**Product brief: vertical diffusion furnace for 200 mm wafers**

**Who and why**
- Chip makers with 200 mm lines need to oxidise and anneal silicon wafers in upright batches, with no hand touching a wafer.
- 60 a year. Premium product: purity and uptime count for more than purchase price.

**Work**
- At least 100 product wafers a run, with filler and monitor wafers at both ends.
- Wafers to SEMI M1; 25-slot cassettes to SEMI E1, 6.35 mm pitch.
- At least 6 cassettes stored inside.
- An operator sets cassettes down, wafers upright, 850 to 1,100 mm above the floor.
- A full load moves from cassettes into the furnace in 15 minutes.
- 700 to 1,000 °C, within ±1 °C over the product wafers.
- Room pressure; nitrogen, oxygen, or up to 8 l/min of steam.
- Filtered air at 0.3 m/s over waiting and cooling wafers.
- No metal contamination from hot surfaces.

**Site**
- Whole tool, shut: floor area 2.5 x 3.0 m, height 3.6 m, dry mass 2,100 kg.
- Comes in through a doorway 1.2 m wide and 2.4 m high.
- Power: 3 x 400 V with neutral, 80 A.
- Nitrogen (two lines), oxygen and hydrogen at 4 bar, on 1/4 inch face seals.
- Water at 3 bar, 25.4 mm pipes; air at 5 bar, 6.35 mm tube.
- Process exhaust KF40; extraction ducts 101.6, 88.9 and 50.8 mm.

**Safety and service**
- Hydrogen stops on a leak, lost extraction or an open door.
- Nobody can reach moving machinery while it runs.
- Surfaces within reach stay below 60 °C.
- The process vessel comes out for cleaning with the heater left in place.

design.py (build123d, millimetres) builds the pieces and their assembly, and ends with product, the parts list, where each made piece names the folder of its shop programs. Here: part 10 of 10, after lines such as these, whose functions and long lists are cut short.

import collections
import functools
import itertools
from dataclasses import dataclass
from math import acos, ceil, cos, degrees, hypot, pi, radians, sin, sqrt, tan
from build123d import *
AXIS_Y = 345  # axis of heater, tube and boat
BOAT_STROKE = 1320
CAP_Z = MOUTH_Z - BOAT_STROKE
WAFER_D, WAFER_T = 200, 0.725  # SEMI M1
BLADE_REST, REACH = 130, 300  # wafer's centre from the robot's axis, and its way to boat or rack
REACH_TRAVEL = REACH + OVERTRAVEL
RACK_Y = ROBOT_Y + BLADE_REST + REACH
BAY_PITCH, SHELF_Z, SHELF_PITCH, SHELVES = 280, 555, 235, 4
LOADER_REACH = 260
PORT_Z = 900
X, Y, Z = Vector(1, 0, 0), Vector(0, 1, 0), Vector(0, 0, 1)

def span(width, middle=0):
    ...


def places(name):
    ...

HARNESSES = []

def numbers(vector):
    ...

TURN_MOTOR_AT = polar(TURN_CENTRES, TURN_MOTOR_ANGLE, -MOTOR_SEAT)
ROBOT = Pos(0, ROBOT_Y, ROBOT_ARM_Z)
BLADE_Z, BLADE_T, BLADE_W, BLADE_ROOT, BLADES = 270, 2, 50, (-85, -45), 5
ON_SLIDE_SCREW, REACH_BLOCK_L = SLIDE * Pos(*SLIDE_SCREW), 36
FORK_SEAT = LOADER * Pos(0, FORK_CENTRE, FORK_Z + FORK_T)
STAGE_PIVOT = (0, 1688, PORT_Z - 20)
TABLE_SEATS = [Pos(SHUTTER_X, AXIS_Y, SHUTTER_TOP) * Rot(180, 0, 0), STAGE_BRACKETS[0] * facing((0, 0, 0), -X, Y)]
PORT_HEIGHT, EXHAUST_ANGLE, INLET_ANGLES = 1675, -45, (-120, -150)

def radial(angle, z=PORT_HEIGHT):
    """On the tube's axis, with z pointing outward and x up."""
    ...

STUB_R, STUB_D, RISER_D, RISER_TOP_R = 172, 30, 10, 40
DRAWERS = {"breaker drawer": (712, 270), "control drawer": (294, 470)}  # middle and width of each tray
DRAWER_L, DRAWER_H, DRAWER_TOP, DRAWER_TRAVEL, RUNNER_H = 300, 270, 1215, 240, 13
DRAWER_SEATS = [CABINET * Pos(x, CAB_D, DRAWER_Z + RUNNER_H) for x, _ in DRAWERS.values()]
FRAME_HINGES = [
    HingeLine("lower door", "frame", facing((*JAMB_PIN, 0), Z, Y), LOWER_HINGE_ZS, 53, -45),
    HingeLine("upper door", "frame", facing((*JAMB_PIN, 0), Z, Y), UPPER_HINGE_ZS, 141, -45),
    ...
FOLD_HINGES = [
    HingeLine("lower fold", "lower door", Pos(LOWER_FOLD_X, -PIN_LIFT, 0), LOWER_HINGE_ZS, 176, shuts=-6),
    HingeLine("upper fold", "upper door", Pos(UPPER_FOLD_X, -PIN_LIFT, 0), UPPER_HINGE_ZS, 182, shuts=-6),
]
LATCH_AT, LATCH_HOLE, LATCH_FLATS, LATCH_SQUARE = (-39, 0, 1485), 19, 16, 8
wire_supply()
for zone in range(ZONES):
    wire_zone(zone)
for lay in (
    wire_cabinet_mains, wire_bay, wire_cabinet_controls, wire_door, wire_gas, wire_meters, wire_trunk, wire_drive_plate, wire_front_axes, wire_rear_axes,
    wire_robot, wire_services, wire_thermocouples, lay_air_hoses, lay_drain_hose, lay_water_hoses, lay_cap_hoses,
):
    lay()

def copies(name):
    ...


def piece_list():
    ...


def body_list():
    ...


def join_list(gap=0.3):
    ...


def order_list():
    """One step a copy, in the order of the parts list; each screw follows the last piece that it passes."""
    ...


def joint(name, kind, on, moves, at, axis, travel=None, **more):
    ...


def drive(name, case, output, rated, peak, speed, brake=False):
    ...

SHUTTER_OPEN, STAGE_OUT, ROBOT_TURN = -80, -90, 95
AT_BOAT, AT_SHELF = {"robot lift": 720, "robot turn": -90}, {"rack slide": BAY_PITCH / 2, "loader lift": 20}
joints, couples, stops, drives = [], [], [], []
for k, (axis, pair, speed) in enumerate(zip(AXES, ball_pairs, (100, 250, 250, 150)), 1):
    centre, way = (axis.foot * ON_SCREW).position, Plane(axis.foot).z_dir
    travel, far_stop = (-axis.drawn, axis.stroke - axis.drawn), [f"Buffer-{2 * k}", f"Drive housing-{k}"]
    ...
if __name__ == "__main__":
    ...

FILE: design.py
    joints += [
        joint("robot turn", "hinge", "robot arm", "robot beam", ROBOT.position, Z, span(2 * ROBOT_TURN)),
        joint("turn pinion", "hinge", "robot arm", "turn pinion", (ROBOT * Pos(TURN_MOTOR_AT)).position, Z),
        joint("robot reach", "slide", "robot beam", "robot head", ON_SLIDE_SCREW.position, X, (0, REACH_TRAVEL), after=AT_BOAT),
        joint("reach screw", "hinge", "robot beam", "reach screw", ON_SLIDE_SCREW.position, X),
        joint("loader reach", "slide", "loader arm", "loader fork", FORK_SEAT.position, -Y, (0, LOADER_REACH), after=AT_SHELF),
        joint("shutter", "hinge", "frame", "shutter", TABLE_SEATS[0].position, Z, (SHUTTER_OPEN, 0)),
        joint("stage", "hinge", "frame", "stage", STAGE_PIVOT, X, (STAGE_OUT, 0)),
    ]
    for line in FRAME_HINGES + FOLD_HINGES:
        opened = {"latch": 90} if line.door.startswith("lower") else {}
        opened |= {carrier.door: carrier.opens for carrier in FRAME_HINGES if carrier.door == line.on}
        first = {"after": opened} if opened else {}
        joints.append(
            joint(
                line.door, "hinge", line.on, line.door, line.seats[0].position, Plane(line.pin).z_dir, (line.shuts, line.opens), holds_by="hand",
                **first,
            ),
        )
    joints.append(joint("latch", "hinge", "lower fold", "latch", LATCH_AT, Y, (0, 90), holds_by=["Latch case-1", "Latch lever-1"]))
    joints += [joint(name, "slide", "frame", name, seat.position, Y, (0, DRAWER_TRAVEL)) for name, seat in zip(DRAWERS, DRAWER_SEATS)]
    couples += [
        {"follows": "turn pinion", "drive": "robot turn", "between": ["Turn pinion-1", "Turn pulley-1"], "belt": "Turn belt-1"},
        {"follows": "reach screw", "drive": "robot reach", "ratio": -36, "between": ["Reach ball screw-1", "Reach ball nut-1"], "unit": True},
    ]
    stops += [
        {"joint": "robot reach", "at": 0, "between": ["Buffer-9", "Reach drive block-1"]},
        {"joint": "robot reach", "at": REACH_TRAVEL, "between": ["Buffer-10", "Reach foot block-1"]},
        *({"joint": "loader reach", "at": end, "between": ["Loader slider-1", "Loader actuator-1"]} for end in (0, LOADER_REACH)),
    ]
    drives += [
        drive("robot turn", "Turn motor case-1", "Turn motor shaft-1", 7, 20, 180),
        drive("robot reach", "Reach motor case-1", "Reach motor shaft-1", 110, 160, 300),
        drive("loader reach", "Loader actuator-1", "Loader slider-1", 60, 100, 250),
        drive("shutter", "Rotary case-1", "Rotary table-1", 9, 9, 30),
        drive("stage", "Rotary case-2", "Rotary table-2", 9, 9, 30),
    ]

    gas_in, gas_out = (numbers((radial(angle) * Pos(0, 0, STUB_R - 2)).position) for angle in (INLET_ANGLES[1], EXHAUST_ANGLE))
    water_ports = [numbers(at.position) for at in places("Ring fitting")]

    product = {
        "name": "Vertical diffusion furnace",
        "yearly": 60,
        "pieces": piece_list(),
        "bodies": body_list(),
        "joins": join_list(),
        "joints": joints,
        "couples": couples,
        "stops": stops,
        "drives": drives,
        "tools": [
            {"on": "Seal cap-1", "at": [0, AXIS_Y, CAP_Z], "payload_kg": 15},
            {"on": "Blade-1", "at": list((ROBOT * Pos(BLADE_REST, 0, BLADE_Z + BLADE_T)).position), "payload_kg": 0.3},
            {"on": "Loader fork-1", "at": list(FORK_SEAT.position), "payload_kg": 2},
            {"on": "Rack shelf-2", "at": [0, RACK_Y, SHELF_Z + SHELF_PITCH], "payload_kg": 16},
            {"on": "Stage tray-1", "at": [0, RACK_Y + LOADER_REACH, PORT_Z], "payload_kg": 2},
        ],
        # Supplies and loads
        # 3 x 400 V + N, 63 A at full heat: main breaker 70 A; from there two contactors and the transformer (Supply), and through the 16 A tap fuses
        #   (Fuse feed) the branch breakers (Cabinet mains). Earth, 16 mm2: mains panel, gas wall, transformer, furnace (both bonds, Trunk).
        # 48 V, 5 x 146 A: transformer, a fused thyristor unit a zone, terminals of the coils (Zone 1 to 5).
        # 230 V, 4 x 10 A: L1 to the five servo drives and the furnace's 24 V supply (Trunk, Drive plate); L2 to blowers and fans
        #   (Services, Roof fans, Cabinet mains); L3, fed through the first contactor's auxiliary contact, to the lamp heater (Services); L2 to the
        #   cabinet's 24 V supply and, fused at 2 A, the sockets' transformer (Bay). 115 V, 3.5 A, behind a 10 mA RCBO: the sockets (Socket feed).
        # 24 V in the furnace, fused at 2 A: motion controller, end switches, vacuum valves, mapping sensor and light curtain; fused at 4 A,
        #   through the safety relay (+24V_SAFE): reach motor, loader actuator, and the air valves, which shut both ports when it drops.
        #   The controller's safety output MOVE_OK holds that relay while DRIVES_ON is there and the curtain is clear.
        # 24 V in the cabinet, fused at 3 A: sequencer, gas panel and door; at 4 A: instruments, interlock board, relay block and screen;
        #   at 1 A (+24V_LOOP): the 0.14 mm2 leads of all switches and detectors.
        # Each loop holds a relay on the interlock board. Each permit leaves it on two channels, for two force-guided relays in series
        # on the relay block, which shut only after both have been open:
        #   ENABLE = stop and doors: the servo drives' torque and the safety relay (DRIVES_ON).
        #   HEAT = stop, water and temperature limiter: both contactors, whose mirror contacts are in its feedback loop.
        #   GAS = HEAT, the three exhaust switches and the four hydrogen detectors: the pilots of nitrogen, oxygen and purge (GAS_ON);
        #     without it the purge opens and the buzzer sounds.
        #   H2 = GAS, doors, TUBE (cap shut, and suction in the tube), and the burner controller's RATIO_OK and FLAME_OK (igniter probe,
        #     flame sensor): the only feed of both hydrogen pilots (H2_ON).
        # Each thermocouple's first element goes to the zone controller, its second to the limiter (Thermocouples, Trunk);
        #   the profile thermocouple trims the zones' set points.
        # Nitrogen, oxygen and hydrogen, 4 bar: inlet, regulator, valve, flow controller, roof line, injector, burner, riser, tube, trap, KF40 outlet.
        #   Hydrogen has a lock-out valve ahead of these, and a second valve. Condensate leaves by the drain hose.
        # Purge nitrogen: inlet, regulator, shut-off, roof line, needle valve, injector; and by the tee through the hydrogen's flow controller and line.
        # Air, 5 bar: inlet, pilot valves, and through the trunk to the air valves of shutter, stage and blade vacuum.
        # Water, 3 bar: manifold, supply valve, burner jacket, seal cap, flange ring and flow switch; beside these, flow meter, radiator and flow meter.
        "harnesses": [harness.entry() for harness in HARNESSES],
        "order": order_list(),
        "show": [
            {"move": {"latch": 90}, "seconds": 0.2},
            {"move": {"lower door": FRAME_HINGES[0].opens, "lower fold": 60}, "seconds": 0.8},
            {"move": {**AT_BOAT, **AT_SHELF, "stage": STAGE_OUT}, "seconds": 1},
            {"move": {"robot reach": REACH, "loader reach": LOADER_REACH}, "seconds": 0.6},
            {"move": {"robot reach": 0, "loader reach": 0}, "seconds": 0.6},
            {"move": {"robot turn": 90, "robot lift": 250, "shutter": SHUTTER_OPEN, "loader lift": 700}, "seconds": 1},
            {"move": {"boat lift": BOAT_STROKE, "rack slide": -BAY_PITCH / 2}, "seconds": 2},
        ],
        "spec": {
            "grams": 1_800_000,  # an estimate: dry, with the cabinet
            "volts": 400,
            "watts": 40_000,
            "wafer": WAFER_D,
            "range_c": [600, 1150],
            "bar": 4,
            "meets": ["O2", "H2", "steam"],
            "wetted": ["Process tube-1", *copies("Gas riser"), "Burner chamber-1", "Steam pipe-1", "Seal cap-1", "Exhaust pipe-1", *copies("Boat rod")],
            "flows": [
                {"of": "nitrogen", "bar": 0.01, "in": gas_in, "out": gas_out, "open": {"shutter": SHUTTER_OPEN, "boat lift": BOAT_STROKE}, "bore": 6},
                *({"of": "water", "bar": 3, "in": inlet, "out": outlet, "bore": 5} for inlet, outlet in (water_ports[:2], water_ports[2:])),
            ],
            "mates": [
                *([copy, "face seal 1/4 male"] for copy in copies("Gas inlet")[:2] + copies("Long gas inlet")),
                ["Condensate trap-1", "KF40 flange"],
                ["Cassette-1", "wafer slots 200"],
                ["Wafer-1", "wafer 200"],
            ],
        },
    }
